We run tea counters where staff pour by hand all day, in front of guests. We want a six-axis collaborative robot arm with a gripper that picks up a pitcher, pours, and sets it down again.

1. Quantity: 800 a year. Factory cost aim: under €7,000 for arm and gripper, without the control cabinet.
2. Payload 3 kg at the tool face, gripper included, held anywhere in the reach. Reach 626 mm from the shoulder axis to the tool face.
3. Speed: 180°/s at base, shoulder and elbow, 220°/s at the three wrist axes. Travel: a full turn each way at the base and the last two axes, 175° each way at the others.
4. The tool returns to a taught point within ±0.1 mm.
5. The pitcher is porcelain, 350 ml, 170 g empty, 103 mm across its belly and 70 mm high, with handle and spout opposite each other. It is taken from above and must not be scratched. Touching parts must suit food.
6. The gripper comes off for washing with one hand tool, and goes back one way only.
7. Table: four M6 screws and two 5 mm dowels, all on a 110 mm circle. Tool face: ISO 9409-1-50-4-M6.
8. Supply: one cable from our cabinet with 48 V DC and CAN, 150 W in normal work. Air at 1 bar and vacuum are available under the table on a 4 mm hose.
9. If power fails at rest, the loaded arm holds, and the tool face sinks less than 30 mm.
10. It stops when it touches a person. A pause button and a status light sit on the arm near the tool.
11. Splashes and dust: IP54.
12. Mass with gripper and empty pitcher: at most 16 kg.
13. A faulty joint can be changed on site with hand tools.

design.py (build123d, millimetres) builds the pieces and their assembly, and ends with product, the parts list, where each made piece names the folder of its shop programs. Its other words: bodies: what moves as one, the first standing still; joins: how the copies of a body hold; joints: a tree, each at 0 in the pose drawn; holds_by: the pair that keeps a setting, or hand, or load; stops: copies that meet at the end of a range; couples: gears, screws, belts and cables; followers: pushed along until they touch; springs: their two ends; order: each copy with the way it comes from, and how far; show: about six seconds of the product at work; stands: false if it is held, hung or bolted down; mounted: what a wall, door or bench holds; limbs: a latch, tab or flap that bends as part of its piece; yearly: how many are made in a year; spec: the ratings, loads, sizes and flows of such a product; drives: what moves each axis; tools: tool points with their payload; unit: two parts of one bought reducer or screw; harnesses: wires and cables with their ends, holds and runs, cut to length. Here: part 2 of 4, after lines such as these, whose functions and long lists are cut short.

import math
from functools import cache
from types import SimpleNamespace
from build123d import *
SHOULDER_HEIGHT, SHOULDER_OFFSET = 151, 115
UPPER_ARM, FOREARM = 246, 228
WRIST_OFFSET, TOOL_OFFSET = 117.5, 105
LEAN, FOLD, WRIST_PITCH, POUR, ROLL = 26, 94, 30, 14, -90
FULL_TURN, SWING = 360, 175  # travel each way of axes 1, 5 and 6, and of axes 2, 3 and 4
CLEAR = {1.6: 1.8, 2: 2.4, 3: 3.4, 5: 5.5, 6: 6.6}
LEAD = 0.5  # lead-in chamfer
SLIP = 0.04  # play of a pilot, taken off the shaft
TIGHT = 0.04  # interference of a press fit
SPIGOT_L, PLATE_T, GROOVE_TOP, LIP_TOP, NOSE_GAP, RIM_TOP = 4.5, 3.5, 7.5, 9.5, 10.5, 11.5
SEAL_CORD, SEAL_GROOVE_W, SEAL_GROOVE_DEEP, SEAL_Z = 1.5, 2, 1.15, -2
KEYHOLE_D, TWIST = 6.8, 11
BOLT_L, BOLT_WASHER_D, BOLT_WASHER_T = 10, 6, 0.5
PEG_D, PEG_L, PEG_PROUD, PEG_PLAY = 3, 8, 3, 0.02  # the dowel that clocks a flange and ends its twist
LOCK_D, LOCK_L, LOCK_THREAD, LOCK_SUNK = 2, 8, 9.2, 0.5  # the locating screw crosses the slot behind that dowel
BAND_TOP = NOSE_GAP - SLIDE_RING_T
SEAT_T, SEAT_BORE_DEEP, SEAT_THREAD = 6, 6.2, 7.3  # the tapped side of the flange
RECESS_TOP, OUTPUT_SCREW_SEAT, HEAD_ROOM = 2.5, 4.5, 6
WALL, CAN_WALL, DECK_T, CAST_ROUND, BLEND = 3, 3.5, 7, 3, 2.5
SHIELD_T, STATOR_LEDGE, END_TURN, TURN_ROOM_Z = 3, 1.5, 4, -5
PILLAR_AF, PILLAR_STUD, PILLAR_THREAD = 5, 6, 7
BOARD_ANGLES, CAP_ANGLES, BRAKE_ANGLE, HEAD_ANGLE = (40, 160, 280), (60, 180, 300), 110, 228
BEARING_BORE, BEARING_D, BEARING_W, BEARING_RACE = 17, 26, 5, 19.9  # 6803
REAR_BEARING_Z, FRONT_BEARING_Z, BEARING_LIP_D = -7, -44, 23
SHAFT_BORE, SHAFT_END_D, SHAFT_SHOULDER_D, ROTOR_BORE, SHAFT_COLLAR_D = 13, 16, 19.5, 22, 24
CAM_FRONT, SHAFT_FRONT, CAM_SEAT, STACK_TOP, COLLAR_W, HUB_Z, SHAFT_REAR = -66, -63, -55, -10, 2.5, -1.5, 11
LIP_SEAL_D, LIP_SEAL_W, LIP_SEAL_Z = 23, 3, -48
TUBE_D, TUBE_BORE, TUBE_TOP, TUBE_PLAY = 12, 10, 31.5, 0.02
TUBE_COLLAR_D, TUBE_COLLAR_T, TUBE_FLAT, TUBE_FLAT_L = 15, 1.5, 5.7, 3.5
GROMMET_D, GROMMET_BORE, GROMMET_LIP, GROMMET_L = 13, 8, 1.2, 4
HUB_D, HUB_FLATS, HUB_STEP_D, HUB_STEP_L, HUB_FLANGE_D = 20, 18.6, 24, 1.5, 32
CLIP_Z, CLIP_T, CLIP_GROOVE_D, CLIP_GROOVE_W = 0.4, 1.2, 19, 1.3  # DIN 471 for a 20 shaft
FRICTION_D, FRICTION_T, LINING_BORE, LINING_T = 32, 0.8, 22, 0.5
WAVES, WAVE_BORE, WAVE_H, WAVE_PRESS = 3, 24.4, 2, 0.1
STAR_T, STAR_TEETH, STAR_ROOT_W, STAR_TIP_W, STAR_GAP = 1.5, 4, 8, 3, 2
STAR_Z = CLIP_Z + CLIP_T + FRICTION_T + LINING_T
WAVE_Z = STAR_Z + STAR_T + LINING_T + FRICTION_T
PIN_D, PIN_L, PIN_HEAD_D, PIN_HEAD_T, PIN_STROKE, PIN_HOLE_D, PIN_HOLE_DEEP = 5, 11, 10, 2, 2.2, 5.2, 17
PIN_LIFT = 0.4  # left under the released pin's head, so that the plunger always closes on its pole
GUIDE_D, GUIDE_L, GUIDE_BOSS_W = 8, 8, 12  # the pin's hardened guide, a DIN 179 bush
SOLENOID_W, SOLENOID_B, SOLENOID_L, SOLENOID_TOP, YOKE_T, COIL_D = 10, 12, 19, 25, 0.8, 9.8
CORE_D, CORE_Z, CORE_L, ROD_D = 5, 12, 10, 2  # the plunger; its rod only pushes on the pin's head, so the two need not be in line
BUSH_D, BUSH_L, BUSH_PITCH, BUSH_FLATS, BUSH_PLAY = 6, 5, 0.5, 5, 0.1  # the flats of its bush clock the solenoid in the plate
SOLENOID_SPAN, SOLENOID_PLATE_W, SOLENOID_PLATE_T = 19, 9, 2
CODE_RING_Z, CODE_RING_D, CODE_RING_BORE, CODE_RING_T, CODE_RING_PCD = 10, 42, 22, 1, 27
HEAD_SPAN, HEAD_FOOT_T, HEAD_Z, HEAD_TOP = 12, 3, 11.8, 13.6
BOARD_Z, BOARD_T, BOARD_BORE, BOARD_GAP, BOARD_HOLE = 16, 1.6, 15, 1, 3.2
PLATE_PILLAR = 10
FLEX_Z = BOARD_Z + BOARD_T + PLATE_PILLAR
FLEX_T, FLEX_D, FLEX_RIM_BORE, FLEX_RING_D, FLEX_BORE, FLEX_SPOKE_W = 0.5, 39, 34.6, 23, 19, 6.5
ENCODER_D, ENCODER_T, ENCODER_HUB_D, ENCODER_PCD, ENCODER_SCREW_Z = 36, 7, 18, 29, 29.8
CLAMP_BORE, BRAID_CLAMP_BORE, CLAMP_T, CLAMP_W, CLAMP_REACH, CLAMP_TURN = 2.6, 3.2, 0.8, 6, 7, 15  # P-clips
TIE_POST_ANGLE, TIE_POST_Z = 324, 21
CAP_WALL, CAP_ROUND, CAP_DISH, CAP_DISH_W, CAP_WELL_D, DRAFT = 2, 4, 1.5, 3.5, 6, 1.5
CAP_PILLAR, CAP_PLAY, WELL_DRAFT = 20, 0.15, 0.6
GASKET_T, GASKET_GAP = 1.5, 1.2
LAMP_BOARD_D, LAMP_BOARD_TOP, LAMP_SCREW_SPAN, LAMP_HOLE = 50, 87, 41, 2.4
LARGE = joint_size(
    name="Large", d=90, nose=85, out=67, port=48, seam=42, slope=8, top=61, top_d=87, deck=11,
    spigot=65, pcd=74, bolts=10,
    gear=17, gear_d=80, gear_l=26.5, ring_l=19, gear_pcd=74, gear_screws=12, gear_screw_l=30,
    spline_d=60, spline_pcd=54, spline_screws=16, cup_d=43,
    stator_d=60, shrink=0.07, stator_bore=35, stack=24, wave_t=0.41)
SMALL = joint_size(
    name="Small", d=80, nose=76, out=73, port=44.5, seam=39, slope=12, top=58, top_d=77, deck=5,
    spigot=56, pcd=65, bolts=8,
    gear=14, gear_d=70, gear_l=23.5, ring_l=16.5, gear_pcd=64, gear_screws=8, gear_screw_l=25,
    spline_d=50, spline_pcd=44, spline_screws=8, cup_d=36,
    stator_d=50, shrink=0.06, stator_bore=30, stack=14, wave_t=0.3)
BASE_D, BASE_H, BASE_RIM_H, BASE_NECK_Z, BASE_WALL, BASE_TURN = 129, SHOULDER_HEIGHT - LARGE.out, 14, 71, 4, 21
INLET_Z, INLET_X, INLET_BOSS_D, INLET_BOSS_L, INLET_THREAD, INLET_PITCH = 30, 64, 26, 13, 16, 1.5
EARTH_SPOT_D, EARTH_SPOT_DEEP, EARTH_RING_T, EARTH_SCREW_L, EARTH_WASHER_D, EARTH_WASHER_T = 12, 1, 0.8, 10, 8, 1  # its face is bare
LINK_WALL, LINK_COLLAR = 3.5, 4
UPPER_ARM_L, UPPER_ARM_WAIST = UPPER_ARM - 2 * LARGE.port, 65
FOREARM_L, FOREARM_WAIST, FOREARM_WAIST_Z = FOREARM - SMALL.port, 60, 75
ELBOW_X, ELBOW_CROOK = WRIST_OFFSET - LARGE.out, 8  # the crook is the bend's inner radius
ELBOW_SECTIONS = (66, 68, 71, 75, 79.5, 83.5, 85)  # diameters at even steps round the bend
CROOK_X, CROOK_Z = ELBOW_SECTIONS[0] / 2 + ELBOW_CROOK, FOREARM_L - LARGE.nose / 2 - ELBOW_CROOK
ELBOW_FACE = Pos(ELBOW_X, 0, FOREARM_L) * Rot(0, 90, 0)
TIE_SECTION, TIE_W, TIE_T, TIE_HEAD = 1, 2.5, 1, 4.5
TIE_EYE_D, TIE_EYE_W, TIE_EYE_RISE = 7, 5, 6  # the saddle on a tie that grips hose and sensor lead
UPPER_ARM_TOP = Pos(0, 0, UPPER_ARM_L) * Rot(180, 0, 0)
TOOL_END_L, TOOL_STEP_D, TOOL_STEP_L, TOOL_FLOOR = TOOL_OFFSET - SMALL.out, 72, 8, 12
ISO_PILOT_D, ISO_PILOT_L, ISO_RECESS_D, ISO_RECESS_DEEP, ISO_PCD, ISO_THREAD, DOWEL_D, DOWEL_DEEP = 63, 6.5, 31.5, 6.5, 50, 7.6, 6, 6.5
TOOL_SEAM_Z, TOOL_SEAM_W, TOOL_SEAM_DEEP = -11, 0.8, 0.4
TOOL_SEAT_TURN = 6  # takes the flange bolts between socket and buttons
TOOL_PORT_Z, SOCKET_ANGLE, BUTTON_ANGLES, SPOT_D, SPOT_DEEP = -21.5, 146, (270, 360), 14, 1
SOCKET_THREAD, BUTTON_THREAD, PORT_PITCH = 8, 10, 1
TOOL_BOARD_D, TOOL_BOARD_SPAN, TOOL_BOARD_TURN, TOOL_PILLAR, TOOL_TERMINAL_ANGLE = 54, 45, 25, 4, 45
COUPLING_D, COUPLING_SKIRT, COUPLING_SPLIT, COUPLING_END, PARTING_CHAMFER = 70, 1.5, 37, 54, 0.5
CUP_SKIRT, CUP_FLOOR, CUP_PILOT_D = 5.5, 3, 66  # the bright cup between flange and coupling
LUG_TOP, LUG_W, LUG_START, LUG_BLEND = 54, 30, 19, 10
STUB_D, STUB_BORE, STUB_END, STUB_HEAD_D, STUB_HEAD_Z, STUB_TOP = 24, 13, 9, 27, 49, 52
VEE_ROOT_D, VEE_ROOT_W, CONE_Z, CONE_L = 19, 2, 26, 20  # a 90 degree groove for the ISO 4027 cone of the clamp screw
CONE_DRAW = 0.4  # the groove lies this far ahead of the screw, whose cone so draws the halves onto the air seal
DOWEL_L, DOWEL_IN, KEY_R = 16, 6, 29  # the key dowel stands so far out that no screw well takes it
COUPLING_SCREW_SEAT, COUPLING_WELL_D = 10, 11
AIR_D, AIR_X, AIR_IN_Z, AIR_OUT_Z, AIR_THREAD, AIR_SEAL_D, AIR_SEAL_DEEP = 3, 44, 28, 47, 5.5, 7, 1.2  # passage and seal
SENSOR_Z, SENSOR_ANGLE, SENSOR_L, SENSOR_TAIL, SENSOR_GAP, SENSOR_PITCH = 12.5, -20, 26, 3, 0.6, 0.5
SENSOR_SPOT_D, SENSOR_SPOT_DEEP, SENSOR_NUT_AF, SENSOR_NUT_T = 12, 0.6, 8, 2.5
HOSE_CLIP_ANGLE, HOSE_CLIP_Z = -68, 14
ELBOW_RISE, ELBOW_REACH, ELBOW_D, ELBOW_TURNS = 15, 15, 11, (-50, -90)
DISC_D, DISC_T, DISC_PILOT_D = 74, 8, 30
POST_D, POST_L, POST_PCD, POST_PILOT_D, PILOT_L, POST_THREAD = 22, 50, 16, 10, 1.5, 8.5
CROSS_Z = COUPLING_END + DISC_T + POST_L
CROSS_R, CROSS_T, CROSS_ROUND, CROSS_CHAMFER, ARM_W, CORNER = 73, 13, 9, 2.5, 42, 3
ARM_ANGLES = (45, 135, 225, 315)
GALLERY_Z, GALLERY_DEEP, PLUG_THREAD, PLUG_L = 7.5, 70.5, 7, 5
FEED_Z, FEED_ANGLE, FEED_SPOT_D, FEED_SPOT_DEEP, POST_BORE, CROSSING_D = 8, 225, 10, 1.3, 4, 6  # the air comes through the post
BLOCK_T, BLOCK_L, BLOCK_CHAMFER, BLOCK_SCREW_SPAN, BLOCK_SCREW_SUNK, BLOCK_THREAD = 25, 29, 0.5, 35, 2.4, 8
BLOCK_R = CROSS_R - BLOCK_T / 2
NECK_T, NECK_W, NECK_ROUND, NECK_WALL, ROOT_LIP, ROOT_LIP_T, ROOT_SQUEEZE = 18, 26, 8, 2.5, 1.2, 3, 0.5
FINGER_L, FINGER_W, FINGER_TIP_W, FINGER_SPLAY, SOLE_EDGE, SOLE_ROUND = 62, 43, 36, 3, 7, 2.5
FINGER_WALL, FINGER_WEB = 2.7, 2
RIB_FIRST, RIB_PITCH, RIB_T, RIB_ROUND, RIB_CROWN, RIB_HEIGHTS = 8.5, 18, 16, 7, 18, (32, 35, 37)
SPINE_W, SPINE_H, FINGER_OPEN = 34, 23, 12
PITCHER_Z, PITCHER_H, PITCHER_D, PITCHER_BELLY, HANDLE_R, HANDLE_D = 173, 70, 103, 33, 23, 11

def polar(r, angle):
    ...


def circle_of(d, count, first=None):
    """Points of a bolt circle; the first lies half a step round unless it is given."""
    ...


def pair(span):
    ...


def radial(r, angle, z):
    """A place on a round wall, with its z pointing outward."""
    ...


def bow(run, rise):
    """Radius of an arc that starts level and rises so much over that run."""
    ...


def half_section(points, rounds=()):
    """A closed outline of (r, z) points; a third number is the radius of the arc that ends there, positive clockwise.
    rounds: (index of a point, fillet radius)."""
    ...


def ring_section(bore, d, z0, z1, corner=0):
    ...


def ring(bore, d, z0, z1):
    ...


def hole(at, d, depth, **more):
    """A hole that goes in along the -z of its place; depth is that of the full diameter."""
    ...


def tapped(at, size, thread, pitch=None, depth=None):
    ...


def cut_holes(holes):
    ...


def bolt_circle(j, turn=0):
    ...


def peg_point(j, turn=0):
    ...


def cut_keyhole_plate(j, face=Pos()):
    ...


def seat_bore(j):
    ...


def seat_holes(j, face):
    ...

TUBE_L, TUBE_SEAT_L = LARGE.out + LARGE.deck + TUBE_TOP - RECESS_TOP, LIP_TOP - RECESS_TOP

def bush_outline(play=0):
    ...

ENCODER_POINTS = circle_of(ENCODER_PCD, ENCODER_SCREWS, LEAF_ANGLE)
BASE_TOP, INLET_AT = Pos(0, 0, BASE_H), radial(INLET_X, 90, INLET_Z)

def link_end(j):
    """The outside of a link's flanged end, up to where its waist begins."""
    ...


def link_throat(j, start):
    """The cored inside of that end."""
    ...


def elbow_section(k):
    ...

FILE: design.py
def forearm_body(end, wall=0, stock=0):
    """The forearm's outside from its wrist end round the elbow, or with wall the room in it."""
    (r, z), waist = end[-1], FOREARM_WAIST / 2 - wall
    radii = [d / 2 - wall for d in ELBOW_SECTIONS]
    if wall:  # the room draws in to the bore of the tapped flange
        radii[-2:] = [LARGE.spigot / 2 + 1, LARGE.spigot / 2 - 1.5]
    with BuildPart() as body:
        revolve(half_section([(0, end[0][1]), *end, (waist, FOREARM_WAIST_Z, bow(FOREARM_WAIST_Z - z, r - waist)),
                              (radii[0], CROOK_Z, bow(CROOK_Z - FOREARM_WAIST_Z, radii[0] - waist)), (0, CROOK_Z)],
                             [(k, CAST_ROUND) for k in (2, 3) if wall]), Axis.Z)
        for k, radius in enumerate(radii):
            with BuildSketch(Plane(elbow_section(k))) as last:
                Circle(radius)
        loft()
        extrude(last.sketch, ELBOW_X - CROOK_X + stock)
    return body.part


def make_forearm():
    skin, room = forearm_body(link_end(SMALL)), forearm_body(link_throat(SMALL, -SPIGOT_L), LINK_WALL)
    with BuildPart() as part:
        add(skin)
        add(room, mode=Mode.SUBTRACT)
        cut_keyhole_plate(SMALL)
        revolve(ELBOW_FACE * seat_bore(LARGE), ELBOW_FACE.z_axis, mode=Mode.SUBTRACT)
        cut_holes(seat_holes(LARGE, ELBOW_FACE))
    return part.part


# Tool end

TOOL_SEAT = Pos(0, 0, -TOOL_END_L) * Rot(180, 0, TOOL_SEAT_TURN)
SOCKET_AT, *BUTTONS_AT = (radial(SMALL.nose / 2 - SPOT_DEEP, a, TOOL_PORT_Z) for a in (SOCKET_ANGLE, *BUTTON_ANGLES))
TOOL_DECK = Pos(0, 0, -TOOL_FLOOR) * Rot(180, 0, TOOL_BOARD_TURN)


def tool_end_profiles():
    """Outside and recess from the flange's face; the board's room from the other end."""
    pilot, step, r, recess, room = (ISO_PILOT_D - SLIP) / 2, TOOL_STEP_D / 2, SMALL.nose / 2, ISO_RECESS_D / 2, SMALL.spigot / 2
    return ([(pilot - LEAD, 0), (pilot, -LEAD), (pilot, -ISO_PILOT_L), (step - LEAD, -ISO_PILOT_L), (step, -ISO_PILOT_L - LEAD),
             (step, -TOOL_STEP_L), (r - 1, -TOOL_STEP_L), (r, -TOOL_STEP_L - 1), (r, LEAD - TOOL_END_L), (r - LEAD, -TOOL_END_L)],
            [(recess + LEAD, 0), (recess, -LEAD), (recess, -ISO_RECESS_DEEP), (0, -ISO_RECESS_DEEP)],
            [(room + LEAD, -TOOL_END_L), (room, LEAD - TOOL_END_L), (room, -TOOL_FLOOR), (0, -TOOL_FLOOR)])


def iso_holes():
    return [*(tapped(Pos(x, y, 0), 6, ISO_THREAD) for x, y in circle_of(ISO_PCD, 4)), hole(Pos(ISO_PCD / 2, 0, 0), DOWEL_D, DOWEL_DEEP, reamed=True)]


def tool_board_holes():
    return [tapped(TOOL_DECK * at, 3, SEAT_THREAD) for at in pair(TOOL_BOARD_SPAN)]


def tool_port_holes(at, size):
    wall = (SMALL.nose - SMALL.spigot) / 2
    return [hole(at * Pos(0, 0, SPOT_DEEP), SPOT_D, SPOT_DEEP, flat=True), tapped(at, size, wall + 2 * PORT_PITCH, PORT_PITCH)]


def make_tool_end():
    outside, recess, room = tool_end_profiles()
    with BuildPart() as part:
        revolve(half_section([*outside, *room, *recess[::-1]]), Axis.Z)
        revolve(ring_section(SMALL.nose - 2 * TOOL_SEAM_DEEP, SMALL.d, TOOL_SEAM_Z - TOOL_SEAM_W, TOOL_SEAM_Z), Axis.Z, mode=Mode.SUBTRACT)
        cut_holes([*iso_holes(), *seat_holes(SMALL, TOOL_SEAT), *tool_board_holes(), *tool_port_holes(SOCKET_AT, SOCKET_THREAD)])
        for at in BUTTONS_AT:
            cut_holes(tool_port_holes(at, BUTTON_THREAD))
    return part.part


# Tool coupling

AIR_IN_AT, AIR_OUT_AT = radial(LUG_TOP, 0, AIR_IN_Z), radial(LUG_TOP, 0, AIR_OUT_Z)
SENSOR_AT = radial(STUB_D / 2 + SENSOR_GAP + SENSOR_L, SENSOR_ANGLE, SENSOR_Z)
HOSE_CLIP_AT = radial(COUPLING_D / 2, HOSE_CLIP_ANGLE, HOSE_CLIP_Z) * Rot(0, 0, 90)
SENSOR_NUT_AT = radial(COUPLING_D / 2 - SENSOR_SPOT_DEEP, SENSOR_ANGLE, SENSOR_Z)
BACKWARD = Rot(180, 0, 0)


def cup_profiles():
    """The outside from the coupling's end, and the inside from the flange's."""
    pilot, r, seat = (CUP_PILOT_D - SLIP) / 2, COUPLING_D / 2, ISO_PILOT_D / 2
    step = -COUPLING_SKIRT - 0.2
    return ([(pilot - LEAD, CUP_FLOOR), (pilot, CUP_FLOOR - LEAD), (pilot, step), (r, step), (r, -CUP_SKIRT)],
            [(seat + LEAD, -CUP_SKIRT), (seat, LEAD - CUP_SKIRT), (seat, 0), (STUB_D / 2, 0)])


def cup_holes():
    top = Pos(0, 0, CUP_FLOOR)
    return [*(hole(top * Pos(x, y, 0), CLEAR[6], CUP_FLOOR + LEAD) for x, y in circle_of(ISO_PCD, 4)),
            hole(top * Pos(ISO_PCD / 2, 0, 0), CLEAR[6], CUP_FLOOR + LEAD)]


def make_coupling_cup():
    outside, inside = cup_profiles()
    with BuildPart() as part:
        revolve(half_section([*outside, *inside, (STUB_D / 2, CUP_FLOOR)]), Axis.Z)
        cut_holes(cup_holes())
    return part.part


def coupling_outline():
    with BuildSketch(mode=Mode.PRIVATE) as outline:
        Circle(COUPLING_D / 2)
        Rectangle(LUG_TOP, LUG_W, align=(Align.MIN, Align.CENTER))
        fillet(outline.vertices().group_by(Axis.X)[-2], LUG_BLEND)
        fillet(outline.vertices().group_by(Axis.X)[-1], CORNER)
    return outline.sketch


def air_port(at):
    return tapped(at, 5, AIR_THREAD, depth=LUG_TOP - AIR_X + AIR_D / 2)


def coupling_body_holes():
    """From the front, from the rear and from the side."""
    front, wall, dowel = Pos(0, 0, COUPLING_SPLIT), (COUPLING_D - STUB_D) / 2, DOWEL_L - DOWEL_IN + LEAD
    bolts = [front * Pos(x, y, 0) for x, y in circle_of(ISO_PCD, 4)]
    return ([*(hole(at, COUPLING_WELL_D, COUPLING_SPLIT - COUPLING_SCREW_SEAT, flat=True) for at in bolts),
             *(hole(at, CLEAR[6], COUPLING_SPLIT + LEAD) for at in bolts),
             hole(front * Pos(-KEY_R, 0, 0), DOWEL_D + 0.1, dowel), hole(front * Pos(AIR_X, 0, 0), AIR_D, COUPLING_SPLIT - AIR_IN_Z)],
            [hole(Pos(ISO_PCD / 2, 0, CUP_FLOOR) * BACKWARD, DOWEL_D + 0.1, dowel - CUP_FLOOR)],
            [air_port(AIR_IN_AT), tapped(radial(COUPLING_D / 2, -90, CONE_Z), 8, wall + 3.5), tapped(HOSE_CLIP_AT, 3, SEAT_THREAD)])


def sensor_holes(at):
    return [hole(at * Pos(0, 0, SENSOR_SPOT_DEEP), SENSOR_SPOT_D, SENSOR_SPOT_DEEP, flat=True), tapped(at, 5, (COUPLING_D - STUB_D) / 2 + 1, SENSOR_PITCH)]


def make_coupling_body():
    with BuildPart() as part:
        extrude(Pos(0, 0, LUG_START) * coupling_outline(), COUPLING_SPLIT - LUG_START)
        chamfer(part.edges().group_by(Axis.Z)[-1], PARTING_CHAMFER)
        revolve(half_section([(0, CUP_FLOOR), (CUP_PILOT_D / 2, CUP_FLOOR), (CUP_PILOT_D / 2, -COUPLING_SKIRT), (COUPLING_D / 2, -COUPLING_SKIRT),
                              (COUPLING_D / 2, LUG_START), (0, LUG_START)]), Axis.Z)
        revolve(half_section([(0, 0), (STUB_D / 2, 0), (STUB_D / 2, COUPLING_SPLIT - LEAD), (STUB_D / 2 + LEAD, COUPLING_SPLIT),
                              (0, COUPLING_SPLIT)]), Axis.Z, mode=Mode.SUBTRACT)
        for holes in (*coupling_body_holes(), sensor_holes(SENSOR_NUT_AT)):
            cut_holes(holes)
    return part.part


def coupling_plate_holes():
    """From the front, from the rear and from the side."""
    air = Pos(AIR_X, 0, COUPLING_SPLIT) * BACKWARD
    return ([tapped(Pos(x, y, COUPLING_END), 5, 10) for x, y in circle_of(ISO_PCD, 4)],
            [hole(air, AIR_SEAL_D, AIR_SEAL_DEEP, flat=True), hole(air, AIR_D, AIR_OUT_Z - COUPLING_SPLIT),
             hole(Pos(-KEY_R, 0, COUPLING_SPLIT) * BACKWARD, DOWEL_D, DOWEL_DEEP, reamed=True)],
            [air_port(AIR_OUT_AT)])


def make_coupling_plate():
    front = Pos(0, 0, COUPLING_END)
    with BuildPart() as part:
        extrude(Pos(0, 0, COUPLING_SPLIT) * coupling_outline(), COUPLING_END - COUPLING_SPLIT)
        chamfer(part.edges().group_by(Axis.Z)[0], PARTING_CHAMFER)
        cut_holes(hole(front, d, COUPLING_END - floor, flat=True) for d, floor in ((DISC_PILOT_D, STUB_TOP), (STUB_HEAD_D + 1, STUB_HEAD_Z), (STUB_D, COUPLING_SPLIT)))
        for holes in coupling_plate_holes():
            cut_holes(holes)
    return part.part


def stub_profile():
    """From the free end: the journal that slides in the body, the press seat and the head."""
    r, seat, head = (STUB_D - SLIP) / 2, (STUB_D + TIGHT) / 2, STUB_HEAD_D / 2
    return [(r - 1, STUB_END), (r, STUB_END + 1), (r, COUPLING_SPLIT), (seat, COUPLING_SPLIT + LEAD), (seat, STUB_HEAD_Z), (head, STUB_HEAD_Z), (head, STUB_TOP)]


def make_coupling_stub():
    root, z, half, flank = VEE_ROOT_D / 2, CONE_Z + CONE_DRAW, VEE_ROOT_W / 2, (STUB_D - VEE_ROOT_D) / 2
    with BuildPart() as part:
        revolve(half_section([(STUB_BORE / 2, STUB_END), *stub_profile(), (STUB_BORE / 2, STUB_TOP)]), Axis.Z)
        revolve(half_section([(root, z - half), (root + flank, z - half - flank), (root + flank, z + half + flank), (root, z + half)]), Axis.Z, mode=Mode.SUBTRACT)
    return part.part


# Gripper

HEAD_SUNK = 3.5
POST_SCREWS = circle_of(POST_PCD, 4)


def disc_holes():
    places = [Pos(x, y, -PILOT_L) * BACKWARD for x, y in POST_SCREWS]
    return [*(hole(at, HEAD_ROOM, PILOT_L + HEAD_SUNK, flat=True) for at in places), *(hole(at, CLEAR[3], PILOT_L + DISC_T + LEAD) for at in places),
            *(hole(Pos(x, y, 0) * BACKWARD, CLEAR[5], DISC_T + LEAD) for x, y in circle_of(ISO_PCD, 4))]


def disc_profile():
    pilot, r = (DISC_PILOT_D - 2 * SLIP) / 2, DISC_D / 2
    return [(pilot - LEAD, -PILOT_L), (pilot, LEAD - PILOT_L), (pilot, 0), (r - LEAD, 0), (r, LEAD), (r, DISC_T - LEAD), (r - LEAD, DISC_T)]


def make_adapter_disc():
    with BuildPart() as part:
        revolve(half_section([(0, -PILOT_L), *disc_profile(), (0, DISC_T)]), Axis.Z)
        cut_holes([hole(Pos(0, 0, DISC_T), POST_PILOT_D, PILOT_L + LEAD, flat=True), *disc_holes()])
    return part.part


def post_end():
    pilot, r = POST_PILOT_D / 2 - 0.06, POST_D / 2
    return [(pilot - LEAD, -PILOT_L), (pilot, LEAD - PILOT_L), (pilot, 0), (r - LEAD, 0), (r, LEAD)]


FEED_AT = radial(POST_D / 2 - FEED_SPOT_DEEP, FEED_ANGLE, FEED_Z)


def post_holes():
    return [*(tapped(face * Pos(x, y, 0), 3, POST_THREAD) for face in (Rot(0, 0, ARM_ANGLES[0]) * BACKWARD, Pos(0, 0, POST_L)) for x, y in POST_SCREWS),
            hole(Pos(0, 0, POST_L + PILOT_L), POST_BORE, POST_L + PILOT_L - FEED_Z + 1)]


def feed_holes(at):
    return [hole(at * Pos(0, 0, FEED_SPOT_DEEP), FEED_SPOT_D, FEED_SPOT_DEEP, flat=True), tapped(at, 5, AIR_THREAD, depth=POST_D / 2 - FEED_SPOT_DEEP + 1)]


def make_post():
    end = [(0, -PILOT_L), *post_end()]
    with BuildPart() as part:
        revolve(half_section(end + [(r, POST_L - z) for r, z in end[::-1]]), Axis.Z)
        cut_holes(post_holes() + feed_holes(FEED_AT))
    return part.part


ARMS = [Rot(0, 0, 90 * k) * Pos(BLOCK_R, 0, 0) for k in range(4)]


def cross_outline():
    with BuildSketch(mode=Mode.PRIVATE) as outline:
        RectangleRounded(2 * CROSS_R, ARM_W, CORNER)
        RectangleRounded(ARM_W, 2 * CROSS_R, CORNER)
        fillet(outline.vertices().sort_by_distance((0, 0, 0))[:4], CROSS_ROUND)
    return outline.sketch


def cross_holes():
    """From the rear, from the front, and the air galleries from the ends of the arms."""
    screws = [arm * at * BACKWARD for arm in ARMS for at in pair(BLOCK_SCREW_SPAN)]
    return ([hole(BACKWARD, POST_PILOT_D, PILOT_L + AIR_SEAL_DEEP, flat=True), *(hole(at, HEAD_ROOM, BLOCK_SCREW_SUNK, flat=True) for at in screws),
             *(hole(at, CLEAR[3], CROSS_T + LEAD) for at in screws + [Pos(x, y, 0) * BACKWARD for x, y in POST_SCREWS]),
             hole(BACKWARD, CROSSING_D, GALLERY_Z + 1.5)],
            [hole(arm * Pos(0, 0, CROSS_T), AIR_D, CROSS_T - GALLERY_Z) for arm in ARMS],
            [tapped(radial(CROSS_R, 90 * k, GALLERY_Z), PLUG_THREAD, PLUG_L + 2, depth=GALLERY_DEEP) for k in range(4)])


def make_cross_plate():
    with BuildPart() as part:
        extrude(cross_outline(), CROSS_T)
        chamfer(part.edges().group_by(Axis.Z)[0], CROSS_CHAMFER)
        for holes in cross_holes():
            cut_holes(holes)
    return part.part


def neck_outline(grow=0):
    """The finger's root in section, grown all round by so much."""
    with BuildSketch(mode=Mode.PRIVATE) as outline:
        RectangleRounded(NECK_T + 2 * grow, NECK_W + 2 * grow, NECK_ROUND + grow)
    return outline.sketch


def block_outline():
    with BuildSketch(mode=Mode.PRIVATE) as outline:
        RectangleRounded(BLOCK_T, ARM_W, CORNER)
    return outline.sketch


def block_holes():
    return [tapped(at * BACKWARD, 3, BLOCK_THREAD) for at in pair(BLOCK_SCREW_SPAN)]


def make_finger_block():
    with BuildPart() as part:
        extrude(block_outline(), BLOCK_L)
        chamfer(part.faces().filter_by(Plane.XY).edges(), BLOCK_CHAMFER)
        extrude(neck_outline(), BLOCK_L, mode=Mode.SUBTRACT)
        extrude(neck_outline(ROOT_LIP + 0.3), ROOT_LIP_T - ROOT_SQUEEZE, mode=Mode.SUBTRACT)
        cut_holes(block_holes())
    return part.part


LINER_L, LINER_WALL, LINER_GRIP = 24, 2, 0.3


def make_root_liner():
    with BuildPart() as part:
        extrude(neck_outline(LINER_GRIP - NECK_WALL), LINER_L, taper=1)
        extrude(neck_outline(LINER_GRIP - NECK_WALL - LINER_WALL), LINER_L, taper=1, mode=Mode.SUBTRACT)
    return part.part


def finger_body(wall=0):
    """The finger's outside, or with wall its air chamber. Its gripping face looks toward -x: the sole, about which the bellows curl it."""
    face_x, last_rib = -BLOCK_T / 2, BLOCK_L + RIB_FIRST + 2 * RIB_PITCH
    gripping_face = Plane(Pos(face_x, 0, BLOCK_L) * Rot(0, 90 + FINGER_SPLAY, 0))
    with BuildPart() as body:
        for k, height in enumerate(RIB_HEIGHTS):
            with BuildSketch(Plane.XY.offset(BLOCK_L + RIB_FIRST + k * RIB_PITCH)):
                with Locations((face_x, 0)):
                    RectangleRounded(2 * (height - wall), FINGER_W - 2 * wall, RIB_CROWN - wall)
        extrude(amount=RIB_T / 2 - wall, both=True)
        fillet(body.faces().filter_by(Plane.XY).edges(), RIB_ROUND - wall)
        with BuildSketch(Plane.XY.offset(BLOCK_L + RIB_FIRST)):
            with Locations((face_x, 0)):
                RectangleRounded(2 * (SPINE_H - wall), SPINE_W - 2 * wall, SPINE_W / 2 - 2 - wall)
                if not wall:  # the sole runs on between the ribs
                    RectangleRounded(2 * SOLE_EDGE, FINGER_W - 1, SOLE_ROUND)
        extrude(amount=2 * RIB_PITCH)
        if not wall:  # the wedge of the tip
            for z, height, width in ((last_rib, SPINE_H + 8, FINGER_W - 1), (BLOCK_L + FINGER_L, RIB_ROUND, FINGER_TIP_W)):
                with BuildSketch(Plane.XY.offset(z)):
                    with Locations((face_x, 0)):
                        RectangleRounded(2 * height, width, height / 2)
            loft()
        split(bisect_by=gripping_face.offset(wall))
        extrude(Pos(0, 0, -ROOT_SQUEEZE) * neck_outline(-NECK_WALL if wall else 0), BLOCK_L + RIB_FIRST)
        if not wall:
            extrude(Pos(0, 0, -ROOT_SQUEEZE) * neck_outline(ROOT_LIP), ROOT_LIP_T)
        else:  # the web starts in the first rib, where the air parts to its two sides
            with BuildSketch(Plane.YZ):
                with Locations((0, BLOCK_L + RIB_FIRST + FINGER_L / 2)):
                    SlotOverall(FINGER_L, FINGER_WEB, rotation=90)
            extrude(amount=FINGER_W, both=True, mode=Mode.SUBTRACT)
    return body.part


def make_finger():
    outside, chamber = finger_body(), finger_body(FINGER_WALL)
    with BuildPart() as part:
        add(outside)
        add(chamber, mode=Mode.SUBTRACT)
    return part.part


# Bought parts

def screw(size, length, head_d, head_h, key, crown=0.3):
    with BuildPart() as part:
        revolve(half_section([(0, -length), (0.38 * size, -length), (size / 2, 0.12 * size - length), (size / 2, 0), (head_d / 2, 0),
                              (head_d / 2, head_h - crown), (head_d / 2 - crown, head_h), (0, head_h)]), Axis.Z)
        with BuildSketch(Plane.XY.offset(head_h)):
            RegularPolygon(key / 2, 6, major_radius=False)
        extrude(amount=-0.55 * head_h, mode=Mode.SUBTRACT)
    return part.part


def cap_screw(size, length):
    head_d, key = {1.6: (3, 1.5), 2: (3.8, 1.5), 3: (5.5, 2.5), 4: (7, 3), 6: (10, 5)}[size]
    return screw(size, length, head_d, size, key)


def set_screw(size, length, tip=None):
    with BuildPart() as part:
        Cylinder(size / 2, length, align=(Align.CENTER, Align.CENTER, Align.MAX))
        chamfer(part.edges().sort_by(Axis.Z)[0], (size - tip) / 2 if tip else 0.12 * size)
        with BuildSketch():
            RegularPolygon(size / 4, 6, major_radius=False)
        extrude(amount=-0.4 * size, mode=Mode.SUBTRACT)
    return part.part


def hexagon_stud(across, height, size, stud, bore=0, bore_deep=0):
    """A hexagon on a threaded stud: a bolt, a pillar or the foot of a fitting."""
    with BuildPart() as part:
        with BuildSketch():
            RegularPolygon(across / 2, 6, major_radius=False, rotation=30)
        extrude(amount=height)
        Cylinder(size / 2, stud, align=(Align.CENTER, Align.CENTER, Align.MAX))
        if bore:
            cut_holes([hole(Pos(0, 0, height), bore, bore_deep, flat=True)])
    return part.part


def flange_bolt():
    with BuildPart() as part:
        with Locations((0, 0, BOLT_WASHER_T)):
            add(hexagon_stud(5.5, 2, 3, BOLT_L))
        Cylinder(BOLT_WASHER_D / 2, BOLT_WASHER_T, align=(Align.CENTER, Align.CENTER, Align.MIN))
    return part.part


def thin_nut(size, across, height):
    with BuildPart() as part:
        with BuildSketch():
            RegularPolygon(across / 2, 6, major_radius=False)
            Circle(size / 2, mode=Mode.SUBTRACT)
        extrude(amount=height)
    return part.part


def dowel(d, length):
    with BuildPart() as part:
        Cylinder(d / 2, length, align=(Align.CENTER, Align.CENTER, Align.MIN))
        chamfer(part.edges().filter_by(GeomType.CIRCLE), d / 10)
    return part.part


def clamp_eye(bore):
    return Pos(-CLAMP_REACH, 0, bore / 2 + CLAMP_T) * Rot(-90, 0, 0)


def cable_clamp(bore):
    with BuildPart() as part:
        with BuildSketch():
            Circle(CLAMP_W / 2)
            Rectangle(CLAMP_REACH, CLAMP_W, align=(Align.MAX, Align.CENTER))
            Circle(BOARD_HOLE / 2, mode=Mode.SUBTRACT)
        extrude(amount=2 * CLAMP_T)
        with Locations(clamp_eye(bore)):
            Cylinder(bore / 2 + CLAMP_T, CLAMP_W)
            Cylinder(bore / 2, CLAMP_W, mode=Mode.SUBTRACT)
    return part.part


def pillar(length):
    return hexagon_stud(PILLAR_AF, length, 3, PILLAR_STUD, 3, PILLAR_THREAD)


def o_ring(bore):
    with BuildPart() as part:
        Torus((bore + SEAL_CORD) / 2, SEAL_CORD / 2)
    return part.part


def turned(points):
    with BuildPart() as part:
        revolve(half_section(points), Axis.Z)
    return part.part


CUP_WALL, BRIM_T, ROLLER, SPLINE_THREAD, CAM_W, CAM_HUB_D = 0.4, 2, 2, 6, 6.5, 21


def roller_track(j, play):
    """Where the crossed rollers run between the reducer's two rings."""
    r, z = j.spline_d / 2 + play, j.gear_l - j.ring_l / 2 - BRIM_T / 2
    return [(r, z - ROLLER), (r + ROLLER, z), (r, z + ROLLER)]


def flexspline(j):
    cup, inner, brim = j.cup_d / 2, j.spline_d / 2 + SLIP, j.gear_l - BRIM_T
    with BuildPart() as part:
        revolve(half_section([(cup - CUP_WALL, 1), (cup, 1), (cup, brim), (inner, brim), *roller_track(j, SLIP)[::-1], (inner, j.gear_l - j.ring_l),
                              ((j.gear_d - SLIP) / 2, j.gear_l - j.ring_l), ((j.gear_d - SLIP) / 2, j.gear_l), (cup - CUP_WALL, j.gear_l)]), Axis.Z)
        with Locations(*circle_of(j.gear_pcd, j.gear_screws)):
            Hole(CLEAR[3] / 2)
    return part.part


def rigid_ring(j):
    bore, r, top = j.cup_d / 2 + 0.1, (j.spline_d - SLIP) / 2, j.gear_l - BRIM_T - LEAD
    with BuildPart() as part:
        revolve(half_section([(bore, 0), (r, 0), *roller_track(j, -SLIP / 2), (r, top), (bore, top)]), Axis.Z)
        with Locations(*circle_of(j.spline_pcd, j.spline_screws)):
            Hole(1.5, SPLINE_THREAD)
    return part.part


def wave_generator(j):
    bore, cam = SHAFT_END_D / 2, j.cup_d / 2 - CUP_WALL - 0.1
    return turned([(bore, CAM_FRONT), (cam, CAM_FRONT), (cam, CAM_FRONT + CAM_W), (CAM_HUB_D / 2, CAM_FRONT + CAM_W),
                   (CAM_HUB_D / 2, CAM_SEAT), (bore, CAM_SEAT)])


def stator(j):
    bore, r, turns, foot = j.stator_bore / 2, (j.stator_d + j.shrink) / 2, j.stator_d / 2 - STATOR_LEDGE - 1, STACK_TOP - j.stack
    return turned([(bore, foot), (bore + 2.5, foot - END_TURN), (turns, foot - END_TURN), (turns, foot), (r, foot), (r, STACK_TOP),
                   (turns, STACK_TOP), (turns, STACK_TOP + END_TURN), (bore + 2.5, STACK_TOP + END_TURN), (bore, STACK_TOP)])


def magnet_ring(j):
    return ring(ROTOR_BORE, j.stator_bore - 1, STACK_TOP - j.stack, STACK_TOP)


def circlip():
    with BuildPart() as part:
        with BuildSketch(Plane.XY.offset(CLIP_Z)):
            Circle(CLIP_GROOVE_D / 2 + 2.6)
            Circle(CLIP_GROOVE_D / 2, mode=Mode.SUBTRACT)
            Rectangle(HUB_D, 2, align=(Align.MIN, Align.CENTER), mode=Mode.SUBTRACT)
        extrude(amount=CLIP_T)
    return part.part


def wave_spring(t):
    rise = (WAVE_H + WAVE_PRESS - t) / 2
    with BuildPart() as part:
        with BuildLine(mode=Mode.PRIVATE) as rims:
            for d in (WAVE_BORE, FRICTION_D):
                Spline([(*polar(d / 2, a), WAVE_Z - WAVE_PRESS + rise + polar(rise, WAVES * a)[0]) for a in range(0, 360, 15)], periodic=True)
        add(Solid.extrude(Face.make_surface_from_curves(*rims.edges()), (0, 0, t)))
    return part.part


def pin_guide():
    bore, r = PIN_D / 2, GUIDE_D / 2 + 0.01
    return turned([(bore, -GUIDE_L), (r - 0.3, -GUIDE_L), (r, 0.3 - GUIDE_L), (r, 0), (bore + 0.6, 0), (bore, -0.6)])


def solenoid_frame():
    foot, top, core = SOLENOID_TOP - SOLENOID_L, SOLENOID_TOP + BUSH_L, CORE_D / 2 + 0.05
    with BuildPart() as part:
        with BuildSketch(Plane.XY.offset(foot)):
            Rectangle(SOLENOID_W, SOLENOID_B)
        extrude(amount=SOLENOID_L)
        with Locations((0, 0, foot + SOLENOID_L / 2)):
            Box(SOLENOID_W, SOLENOID_B - 2 * YOKE_T, SOLENOID_L - 2 * YOKE_T, mode=Mode.SUBTRACT)
            Cylinder(COIL_D / 2, SOLENOID_L)
        extrude(Pos(0, 0, SOLENOID_TOP) * bush_outline(), BUSH_L)
        rod, stop = ROD_D / 2 + 0.05, CORE_Z + CORE_L + PIN_STROKE
        revolve(half_section([(0, foot), (rod, foot), (rod, CORE_Z), (core, CORE_Z), (core, stop), (rod, stop), (rod, top), (0, top)]),
                Axis.Z, mode=Mode.SUBTRACT)
    return part.part

def solenoid_plunger():
    """Its tail stands out of the bush, where a finger releases the brake."""
    rod, core, tip, top = ROD_D / 2, CORE_D / 2, PIN_LIFT + PIN_HEAD_T, SOLENOID_TOP + BUSH_L + LEAD
    return turned([(0, tip), (rod - LEAD, tip), (rod, tip + LEAD, -LEAD), (rod, CORE_Z),
                   (core, CORE_Z), (core, CORE_Z + CORE_L), (rod, CORE_Z + CORE_L), (rod, top), (0, top)])


def code_ring():
    with BuildPart() as part:
        revolve(ring_section(CODE_RING_BORE, CODE_RING_D, CODE_RING_Z, CODE_RING_Z + CODE_RING_T), Axis.Z)
        with Locations(*circle_of(CODE_RING_PCD, 3)):
            Hole(CLEAR[1.6] / 2)
    return part.part


HEAD_W, HEAD_LEAD_X = 6, 1.5


def read_head(j):
    with BuildPart() as part:
        with BuildSketch():
            SlotCenterToCenter(HEAD_SPAN, HEAD_W, rotation=90)
            with Locations(*pair(HEAD_SPAN)):
                Circle(CLEAR[2] / 2, mode=Mode.SUBTRACT)
        extrude(amount=HEAD_FOOT_T)
        Box(HEAD_W, HEAD_W + 1, HEAD_TOP, align=(Align.CENTER, Align.CENTER, Align.MIN))
        with Locations((0, 0, HEAD_Z)):
            Box(j.head_r - CODE_RING_D / 2 + 4.5, HEAD_W + 1, HEAD_TOP - HEAD_Z, align=(Align.MAX, Align.CENTER, Align.MIN))
    return part.part


ENCODER_THREAD, ENCODER_DISC_D, ENCODER_DISC_Z, ENCODER_SET_ANGLE, ENCODER_SET_L = 4.5, 25, 23.5, 200, 3
ENCODER_SET_AT = radial(ENCODER_HUB_D / 2, ENCODER_SET_ANGLE, ENCODER_SCREW_Z)  # its key passes beside the cap's pillar and over the rim


def encoder_hub_profile(play):
    r, disc = ENCODER_HUB_D / 2 + play, ENCODER_DISC_D / 2 + play
    return [(r, FLEX_Z - ENCODER_T), (r, ENCODER_DISC_Z - play), (disc, ENCODER_DISC_Z - play), (disc, ENCODER_DISC_Z + 1 + play), (r, ENCODER_DISC_Z + 1 + play)]


def encoder_case():
    with BuildPart() as part:
        revolve(half_section([*encoder_hub_profile(0.1), (ENCODER_HUB_D / 2 + 0.1, FLEX_Z), (ENCODER_D / 2, FLEX_Z), (ENCODER_D / 2, FLEX_Z - ENCODER_T)]), Axis.Z)
        with Locations(*((x, y, FLEX_Z) for x, y in ENCODER_POINTS)):
            Hole(1, ENCODER_THREAD)
    return part.part


def encoder_rotor():
    bore = TUBE_D / 2
    with BuildPart() as part:
        revolve(half_section([*encoder_hub_profile(0), (ENCODER_HUB_D / 2, TUBE_TOP), (bore, TUBE_TOP), (bore, FLEX_Z - ENCODER_T)]), Axis.Z)
        cut_holes([hole(ENCODER_SET_AT, 2, 4, flat=True)])
    return part.part


def grommet():
    bore, grip, r = GROMMET_BORE / 2, TUBE_BORE / 2 + 0.05, GROMMET_D / 2
    return turned([(bore, -GROMMET_L), (grip, -GROMMET_L), (grip, 0), (r, 0), (r, GROMMET_LIP), (bore + 1, GROMMET_LIP), (bore, 0.2, -1)])


INLET_L, PORT_L = 14, 8.5


def inlet_socket():
    with BuildPart() as part:
        add(hexagon_stud(19, 3, INLET_THREAD, INLET_L))
        revolve(ring_section(12, INLET_THREAD, 3, 12), Axis.Z)
    return part.part


def earth_screw():
    with BuildPart() as part:
        with Locations((0, 0, EARTH_WASHER_T)):
            add(cap_screw(4, EARTH_SCREW_L))
        Cylinder(EARTH_WASHER_D / 2, EARTH_WASHER_T, align=(Align.CENTER, Align.CENTER, Align.MIN))
    return part.part


def tool_socket():
    with BuildPart() as part:
        add(hexagon_stud(10.5, 2.5, SOCKET_THREAD, PORT_L))
        revolve(half_section([(0, 2.5), (4.5, 2.5), (4.5, 5), (0, 5)], [(2, 1)]), Axis.Z)
    return part.part


def push_button():
    return turned([(0, -PORT_L), (BUTTON_THREAD / 2, -PORT_L), (BUTTON_THREAD / 2, 0), (6.5, 0), (6.5, 1), (5.5, 2), (4.2, 2), (4.2, 1.4), (3.8, 1.4), (3.8, 2.2), (0, 2.2)])


FITTING_STUD, FITTING_BORE, FITTING_L, HOSE_D = 4, 2.5, 18, 4


def collet(length):
    """Body and release ring of a push-in fitting for a 4 hose."""
    r = ELBOW_D / 2
    return [(r - 1, length - 10), (r, length - 9), (r, length - 3), (r - 2, length - 3), (r - 2, length - 1.5), (r - LEAD, length - 1.5), (r - LEAD, length)]


def air_elbow():
    corner = Pos(0, 0, ELBOW_RISE) * Rot(0, 90, 0)
    with BuildPart() as part:
        add(hexagon_stud(7, 7, 5, FITTING_STUD))
        revolve(half_section([(0, 7), (4, 7), (4, ELBOW_RISE), (0, ELBOW_RISE)]).rotate(Axis.Z, 90), Axis.Z)
        revolve(corner * half_section([(0, -5), (ELBOW_D / 2 - 1, -5), *collet(ELBOW_REACH), (0, ELBOW_REACH)], [(1, 3)]), corner.z_axis)
        cut_holes([hole(Pos(0, 0, -FITTING_STUD) * BACKWARD, FITTING_BORE, FITTING_STUD + ELBOW_RISE),
                   hole(corner * Pos(0, 0, ELBOW_REACH), HOSE_D, ELBOW_REACH + 2, flat=True)])
    return part.part


def air_fitting():
    with BuildPart() as part:
        add(hexagon_stud(8, FITTING_L - 10, 5, FITTING_STUD, FITTING_BORE, FITTING_L))
        revolve(half_section([(HOSE_D / 2, FITTING_L - 10), *collet(FITTING_L), (HOSE_D / 2, FITTING_L)]), Axis.Z)
    return part.part


def tie_eye(d, angle, turn):
    return Rot(0, 0, angle) * Pos(d / 2 + TIE_EYE_RISE, 0, 0) * Rot(turn, 0, 0)


def cable_tie(d, angle, turn):
    """A tie round a link of diameter d; its saddle stands at that angle, and is turned so far from along the link."""
    with BuildPart() as part:
        revolve(ring_section(d, d + 2 * TIE_T, -TIE_W / 2, TIE_W / 2), Axis.Z)
        with Locations((-d / 2 - TIE_T / 2, 0)):
            Box(TIE_HEAD, TIE_HEAD, TIE_HEAD, align=(Align.MAX, Align.CENTER, Align.CENTER))
        with PolarLocations(d / 2 + TIE_T / 2, 1, angle):
            Box(TIE_EYE_D / 2, TIE_W + 1, TIE_W + 1, align=(Align.MIN, Align.CENTER, Align.CENTER))
        with Locations(tie_eye(d, angle, turn)):
            Cylinder(TIE_EYE_D / 2 + TIE_T, TIE_EYE_W)
            Cylinder(TIE_EYE_D / 2, TIE_EYE_W, mode=Mode.SUBTRACT)
    return part.part


def pitcher_body(wall=0):
    belly, foot = PITCHER_D / 2 - wall, PITCHER_H - 1.5 * wall
    with BuildPart() as body:
        with BuildSketch(Plane.YZ):
            with BuildLine():
                side = Spline((belly - 7, -2), (belly - 9, 7), (belly - 4.5, 18), (belly, PITCHER_BELLY), (belly - 7, 54), (belly - 25, foot))
                Polyline(side @ 1, (0, foot), (0, -2), side @ 0)
            make_face()
        revolve(axis=Axis.Z)
        with Locations(Pos(9 - PITCHER_D / 2, 0, 7) * Rot(0, 35, 0)):  # spout
            Cone(15 - wall, 7 - wall, 38)
        split(bisect_by=Plane.XY.offset(-wall / 3))
    return body.part


def pitcher():
    outside, inside = pitcher_body(), pitcher_body(2.5)
    with BuildPart() as part:
        add(outside)
        with Locations(Pos(PITCHER_D / 2 + HANDLE_D, 0, PITCHER_BELLY) * Rot(90, 0, 0)):
            Torus(HANDLE_R, HANDLE_D / 2)
        add(inside, mode=Mode.SUBTRACT)
    return part.part


# Frames of the six joint housings: z along the axis toward the cap, x along the branch

H1 = Pos(0, 0, SHOULDER_HEIGHT) * Rot(0, 0, 180)
H2 = H1 * Pos(SHOULDER_OFFSET, 0, 0) * Rot(0, 90, 0) * Rot(0, 0, 180 - LEAN)
H3 = H2 * Pos(UPPER_ARM, 0, 0) * Rot(0, 0, 180)
H4 = H3 * Rot(0, 0, 180 - FOLD) * Pos(FOREARM, 0, -WRIST_OFFSET) * Rot(0, 180, 0)
H5 = H4 * Rot(0, 0, 180 - WRIST_PITCH) * Pos(0, 0, -WRIST_OFFSET) * Rot(0, -90, 0)
H6 = H5 * Rot(0, 0, POUR) * Pos(0, 0, -WRIST_OFFSET) * Rot(0, -90, 0)
TOOL = H6 * Rot(0, 0, ROLL) * Pos(0, 0, -TOOL_OFFSET) * BACKWARD
BASE = Rot(0, 0, BASE_TURN)
UPPER_ARM_AT, FOREARM_AT = H2 * LARGE.port_face, H4 * SMALL.port_face
CROSS = TOOL * Pos(0, 0, CROSS_Z) * Rot(0, 0, ARM_ANGLES[0])
POST = CROSS * Pos(0, 0, -POST_L)
BLOCKS = [CROSS * arm * Pos(0, 0, CROSS_T) for arm in ARMS]

LINKS = ["base", "shoulder", "upper arm", "forearm", "wrist 1", "wrist 2", "tool"]


def axis(n, size, frame, face, sense, travel):
    """The housings of axes 1 and 2 turn about their own flanges."""
    housing_link, output_link = (LINKS[n], LINKS[n - 1]) if n < 3 else (LINKS[n - 1], LINKS[n])
    return SimpleNamespace(n=n, name=f"J{n}", j=size, frame=frame, deck=frame * Pos(0, 0, size.deck), face=face, sense=sense, travel=travel,
                           fixed=housing_link, output=output_link, rotor=f"J{n} rotor", star=f"J{n} star wheel", pin=f"J{n} brake pin",
                           plunger=f"J{n} brake", has={})


AXES = J1, J2, J3, J4, J5, J6 = [
    axis(1, LARGE, H1, BASE * BASE_TOP, 1, [-FULL_TURN, FULL_TURN]),
    axis(2, LARGE, H2, H1 * LARGE.port_face, -1, [-SWING - LEAN, SWING - LEAN]),
    axis(3, LARGE, H3, FOREARM_AT * ELBOW_FACE, -1, [-SWING - FOLD, SWING - FOLD]),
    axis(4, SMALL, H4, H5 * SMALL.port_face, -1, [-SWING - WRIST_PITCH, SWING - WRIST_PITCH]),
    axis(5, SMALL, H5, H6 * SMALL.port_face, 1, [-FULL_TURN - POUR, FULL_TURN - POUR]),
    axis(6, SMALL, H6, TOOL * TOOL_SEAT, 1, [-FULL_TURN, FULL_TURN])]


# Places, bodies, joins and order of assembly

PLACES, BODIES, JOINS = {}, {link: [] for link in LINKS}, []
Z, BACK = (0, 0, 1), (0, 0, -1)


def point(frame, x=0, y=0, z=0):
    return [round(v, 3) for v in (frame * Pos(x, y, z)).position]


def way(frame, direction=Z):
    return [round(v, 6) for v in ((frame * Pos(*direction)).position - frame.position).normalized()]


def place(name, body, *places):
    """Copies of a piece on a body; gives their names."""
    known = PLACES.setdefault(name, [])
    names = [f"{name}-{len(known) + k + 1}" for k in range(len(places))]
    known.extend(places)
    BODIES.setdefault(body, []).extend(names)
    return names


def put(names, frame=None, direction=Z, travel=60):
    return {"put": names} if frame is None else {"put": names, "from": way(frame, direction), "travel": travel}


def twist_on(name, face, side):
    """The keyholes pass over the bolt heads and the flange is twisted home; side is 1 if what comes has the keyholes, -1 if the bolts."""
    return {**put([name], face, (0, 0, side), 30), "turn": {"at": point(face), "axis": way(face), "angle": -side * TWIST}}


def up(frame, z):
    return frame * Pos(0, 0, z)


def ring_of(frame, points, z, turn=Pos()):
    return [frame * Pos(x, y, z) * turn for x, y in points]


def flange_bolts(j, face, body, seat):
    """The dowel, and the bolts, which stand a turn loose until the flange is home and an open spanner tightens them."""
    peg = place("Flange dowel", body, face * Pos(*peg_point(j), PEG_PROUD - PEG_L))
    JOINS.append([*peg, seat, "press"])
    return put(peg + place("Flange bolt", body, *ring_of(face, bolt_circle(j), PLATE_T)), face, Z, 20)


def flange_seal(j, face, body):
    return {"put": place(f"{j.name} O-ring", body, up(face, SEAL_Z)), "in_place": "opened"}  # stretched over the spigot


def locating_screw(j, face, body):
    return put(place("Locating screw", body, up(face * j.lock_at, -LOCK_SUNK)), face * j.lock_at, Z, 15)


def clamp_seat(a):
    """The P-clip behind the cable tube stands on a pillar of its own over the flexible plate."""
    return a.deck * Rot(0, 0, BOARD_ANGLES[1]) * Pos(a.j.pillar_r, 0, FLEX_Z + FLEX_T + PLATE_PILLAR) * Rot(0, 0, CLAMP_TURN)


def clamp_kind(a):
    """Name and bore: the elbow's wires lie in a braid."""
    return ("Braid clip", BRAID_CLAMP_BORE) if a is J3 else ("Cable clip", CLAMP_BORE)


def joint_unit(a):
    """One joint, built on the bench from the motor outward, as a group."""
    j, deck, face, size = a.j, a.deck, a.face, a.j.name
    brake, head, spokes = deck * j.brake_at, deck * j.head_at, deck * Rot(0, 0, BOARD_ANGLES[0])
    spoke_ends = ring_of(spokes, circle_of(2 * j.pillar_r, 3, 0), FLEX_Z + FLEX_T)

    def part(name, body, *places):
        names = a.has[name.removeprefix(size + " ").lower()] = place(name, body, *places)
        return names

    steps = [
        put(part(f"{size} housing", a.fixed, a.frame)),
        put(part("Pin guide", a.fixed, brake), deck),
        put(part(f"{size} stator", a.fixed, deck), deck, BACK, 90),
        {"group": f"{a.name} shaft", "steps": [
            put(part("Motor shaft", a.rotor, deck)),
            put(part(f"{size} magnet ring", a.rotor, deck), deck, BACK),
            *(put(part("Bearing inner ring", a.rotor, up(deck, z)) + part("Bearing outer ring", a.fixed, up(deck, z)), deck, side, 40)
              for z, side in ((REAR_BEARING_Z, Z), (FRONT_BEARING_Z, BACK)))]},
        put(part("Bearing shim", a.fixed, up(deck, REAR_BEARING_Z + BEARING_W)), deck, BACK, 90),
        put([f"@{a.name} shaft"], deck, BACK, 100),
        {"group": f"{a.name} shield", "steps": [put(part(f"{size} shield", a.fixed, deck)), put(part("Lip seal", a.fixed, up(deck, LIP_SEAL_Z)), deck, Z, 20)]},
        put([f"@{a.name} shield"], deck, BACK),
        {"group": f"{a.name} lined wheel", "steps": [
            put(part(f"{size} star wheel", a.star, up(deck, STAR_Z) * Rot(0, 0, BRAKE_ANGLE + 180 / STAR_TEETH))),
            *(put(part("Friction lining", a.star, up(deck, z)), deck, side, 10) for z, side in ((STAR_Z - LINING_T, BACK), (STAR_Z + STAR_T, Z)))]},
        {"group": f"{a.name} hub", "steps": [
            put(part("Encoder hub", a.rotor, deck)),
            put(part(f"{size} friction spring", a.rotor, deck), deck, BACK, 15),
            put(part("Friction washer", a.rotor, up(deck, WAVE_Z - FRICTION_T)), deck, BACK, 15),
            put([f"@{a.name} lined wheel"], deck, BACK, 15),
            put(place("Friction washer", a.rotor, up(deck, CLIP_Z + CLIP_T)), deck, BACK, 15),
            {"put": part("Circlip", a.rotor, deck), "in_place": "opened"}]},
        # hub and wave generator are each pressed on with the shaft's other end on an anvil, so that no force passes the bearings
        put([f"@{a.name} hub"], deck),
        put(part(f"{size} flexspline", a.fixed, up(a.frame, j.gear_z)) + part(f"{size} rigid ring", a.output, up(face, LIP_TOP))
            + part(f"{size} wave generator", a.rotor, deck), deck, BACK),
        put(part(f"{size} reducer screw", a.fixed, *ring_of(a.frame, circle_of(j.gear_pcd, j.gear_screws), j.gear_z + j.gear_l - j.ring_l, BACKWARD)), deck, BACK),
        put(part("Tube seal", a.rotor, up(deck, CAM_FRONT)), deck, BACK, 20),
        {"group": f"{a.name} flange", "steps": [
            put(part(f"{size} output flange", a.output, face)),
            put(part("Cable tube", a.output, up(deck, TUBE_TOP - TUBE_L) * Rot(0, 0, ENCODER_SET_ANGLE)), face, Z, 20),
            put(part("Grommet", a.output, up(face, RECESS_TOP) * BACKWARD), face, BACK, 20),
            flange_seal(j, face, a.output),
            put(part(f"{size} sliding ring", a.output, up(face, BAND_TOP)), face, Z, 110)]},
        put([f"@{a.name} flange"], deck, BACK, 110),
        put(part("Output screw", a.output, *ring_of(face, circle_of(j.spline_pcd, j.spline_screws), OUTPUT_SCREW_SEAT, BACKWARD)), deck, BACK, 30),
        put(part("Code ring", a.rotor, deck), deck),
        put(part("Code ring screw", a.rotor, *ring_of(deck, circle_of(CODE_RING_PCD, 3), CODE_RING_Z + CODE_RING_T)), deck),
        put(part(f"{size} read head", a.fixed, head), deck),
        put(part("Read head screw", a.fixed, *(up(head * at, HEAD_FOOT_T) for at in pair(HEAD_SPAN))), deck),
        put(part("Brake spring", a.fixed, up(brake, -PIN_HOLE_DEEP)), deck),
        put(part("Brake pin", a.pin, up(brake, PIN_LIFT)), deck),
        put(part("Solenoid pillar", a.fixed, *(brake * at for at in pair(SOLENOID_SPAN))), deck),
        {"group": f"{a.name} solenoid", "steps": [
            put(part("Solenoid plate", a.fixed, up(brake, SOLENOID_TOP))),
            put(part("Solenoid", a.fixed, brake) + part("Solenoid plunger", a.plunger, brake), deck, BACK, 15),
            put(part("Solenoid nut", a.fixed, up(brake, SOLENOID_TOP + SOLENOID_PLATE_T) * Rot(0, 0, 30)), deck, Z, 15)]},
        put(a.has.setdefault("tie post", place("Solenoid pillar", a.fixed, deck * Rot(0, 0, TIE_POST_ANGLE) * Pos(j.pillar_r, 0, 0))), deck),
        put(part("Board pillar", a.fixed, *(deck * Rot(0, 0, t) * Pos(j.pillar_r, 0, 0) for t in BOARD_ANGLES)), deck),
        put(part("Cap pillar", a.fixed, *(deck * Rot(0, 0, t) * Pos(j.pillar_r, 0, 0) for t in CAP_ANGLES)), deck),
        put([f"@{a.name} solenoid"], deck),
        put(part(f"{size} drive board", a.fixed, up(deck, BOARD_Z)), deck, Z, 80),
        put(part("Plate pillar", a.fixed, *(deck * Rot(0, 0, t) * Pos(j.pillar_r, 0, BOARD_Z + BOARD_T) for t in BOARD_ANGLES)), deck),
        {"group": f"{a.name} encoder", "steps": [
            put(part("Absolute encoder", a.fixed, spokes) + part("Absolute encoder rotor", a.output, deck)),
            put(part(f"{size} flexible plate", a.fixed, up(spokes, FLEX_Z)), deck, Z, 15),
            put(part("Encoder screw", a.fixed, *ring_of(spokes, ENCODER_POINTS, FLEX_Z + FLEX_T)), deck, Z, 15)]},
        put([f"@{a.name} encoder"], deck, Z, 70),
        put(part("Plate screw", a.fixed, *spoke_ends[::2], *(up(brake * at, SOLENOID_TOP + SOLENOID_PLATE_T) for at in pair(SOLENOID_SPAN))), deck),
        put(part("Plate pillar", a.fixed, spoke_ends[1]), deck),
        put(part("Encoder set screw", a.output, deck * radial(TUBE_FLAT + ENCODER_SET_L, ENCODER_SET_ANGLE, ENCODER_SCREW_Z)), deck * ENCODER_SET_AT, Z, 5),
        put(part(clamp_kind(a)[0], a.fixed, clamp_seat(a)), deck),
        put(rear_grommet := place("Grommet", a.output, up(deck, TUBE_TOP)), deck),
        flange_bolts(j, a.frame * j.port_face, a.fixed, a.has["housing"][0])]

    JOINS.extend([a.has[first][0], a.has[second][0], how] for first, second, how in (
        ("stator", "housing", "press"), ("pin guide", "housing", "press"), ("magnet ring", "motor shaft", "glue"),
        ("wave generator", "motor shaft", "press"), ("encoder hub", "motor shaft", "press"), ("lip seal", "shield", "press"),
        ("tube seal", "wave generator", "press"), ("cable tube", "output flange", "press"), ("grommet", "cable tube", "press"),
        ("circlip", "encoder hub", "snap")))
    JOINS.extend([f"Friction lining-{2 * a.n - k}", a.has["star wheel"][0], "glue"] for k in (0, 1))
    JOINS.append([rear_grommet[0], a.has["cable tube"][0], "press"])
    JOINS.extend([f"Bearing inner ring-{2 * a.n - k}", a.has["motor shaft"][0], "press"] for k in (0, 1))
    return {"group": a.name, "steps": steps}


def close_joint(a):
    """The screw of the wires' clip, the gasket, the cap and its screws."""
    j, seat = a.j, CAP_PILLAR + CAP_WALL
    return [put(place("Plate screw", a.fixed, up(clamp_seat(a), 2 * CLAMP_T)), a.frame),
            put(place(f"{j.name} gasket", a.fixed, up(a.frame * j.seam_plane, (GASKET_GAP - GASKET_T) / 2)), a.frame, Z, 70),
            put(["@lamp cap"] if a is J6 else place(f"{j.name} cap", a.fixed, a.frame), a.frame, Z, 70),
            put(place("Cap screw", a.fixed, *ring_of(a.deck, [polar(j.pillar_r, t) for t in CAP_ANGLES], seat)), a.frame, Z, 80 if a is J6 else 45)]


def sealing_band(j, face, body, on):
    name, = place(f"{j.name} band", body, face)
    JOINS.append([name, on, "press"])  # it grips by its own stretch
    return {"put": [name], "in_place": "opened"}  # a closed ring that waits on the neighbouring link and is then stretched into place


UPPER_ARM_END = UPPER_ARM_AT * UPPER_ARM_TOP
TOOL_BOARD_AT = up(TOOL * TOOL_DECK, TOOL_PILLAR)
LAMP_BOARD_AT = up(H6, LAMP_BOARD_TOP - BOARD_T)
ELBOWS_AT = [TOOL * at * Rot(0, 0, turn) for at, turn in zip((AIR_IN_AT, AIR_OUT_AT), ELBOW_TURNS)]
TOOL_CLAMP_AT = TOOL_BOARD_AT * Pos(0, TOOL_BOARD_SPAN / 2, BOARD_T) * Rot(0, 0, 90)
CONE_AT = TOOL * radial(VEE_ROOT_D / 2 + CONE_DRAW + CONE_L, -90, CONE_Z)
# The ties of hose and sensor lead: diameter, angle and turn of the saddle
TIES = {"Wrist tie": (SMALL.nose, 84, -80), "Cap tie": (SMALL.d - 0.5, 60, -45), "Cable tie": (ELBOW_SECTIONS[TIE_SECTION], -90, 0),
        "Arm tie": (UPPER_ARM_WAIST, 30, 0), "Shoulder tie": (LARGE.nose, 180, 90)}
TIES_AT = {"Wrist tie": ("wrist 2", "Small output flange-2", up(J5.face, PLATE_T / 2)),
           "Cap tie": ("wrist 1", "Small cap-2", up(H5, SMALL.top - 2 * CAP_ROUND)),
           "Cable tie": ("forearm", "Forearm-1", FOREARM_AT * elbow_section(TIE_SECTION)),
           "Arm tie": ("upper arm", "Upper arm-1", up(UPPER_ARM_AT, UPPER_ARM_L / 2)),
           "Shoulder tie": ("shoulder", "Large output flange-2", up(J2.face, PLATE_T / 2))}
PLUGS_AT = [CROSS * radial(CROSS_R - 0.2, 90 * k, GALLERY_Z) for k in range(4)]
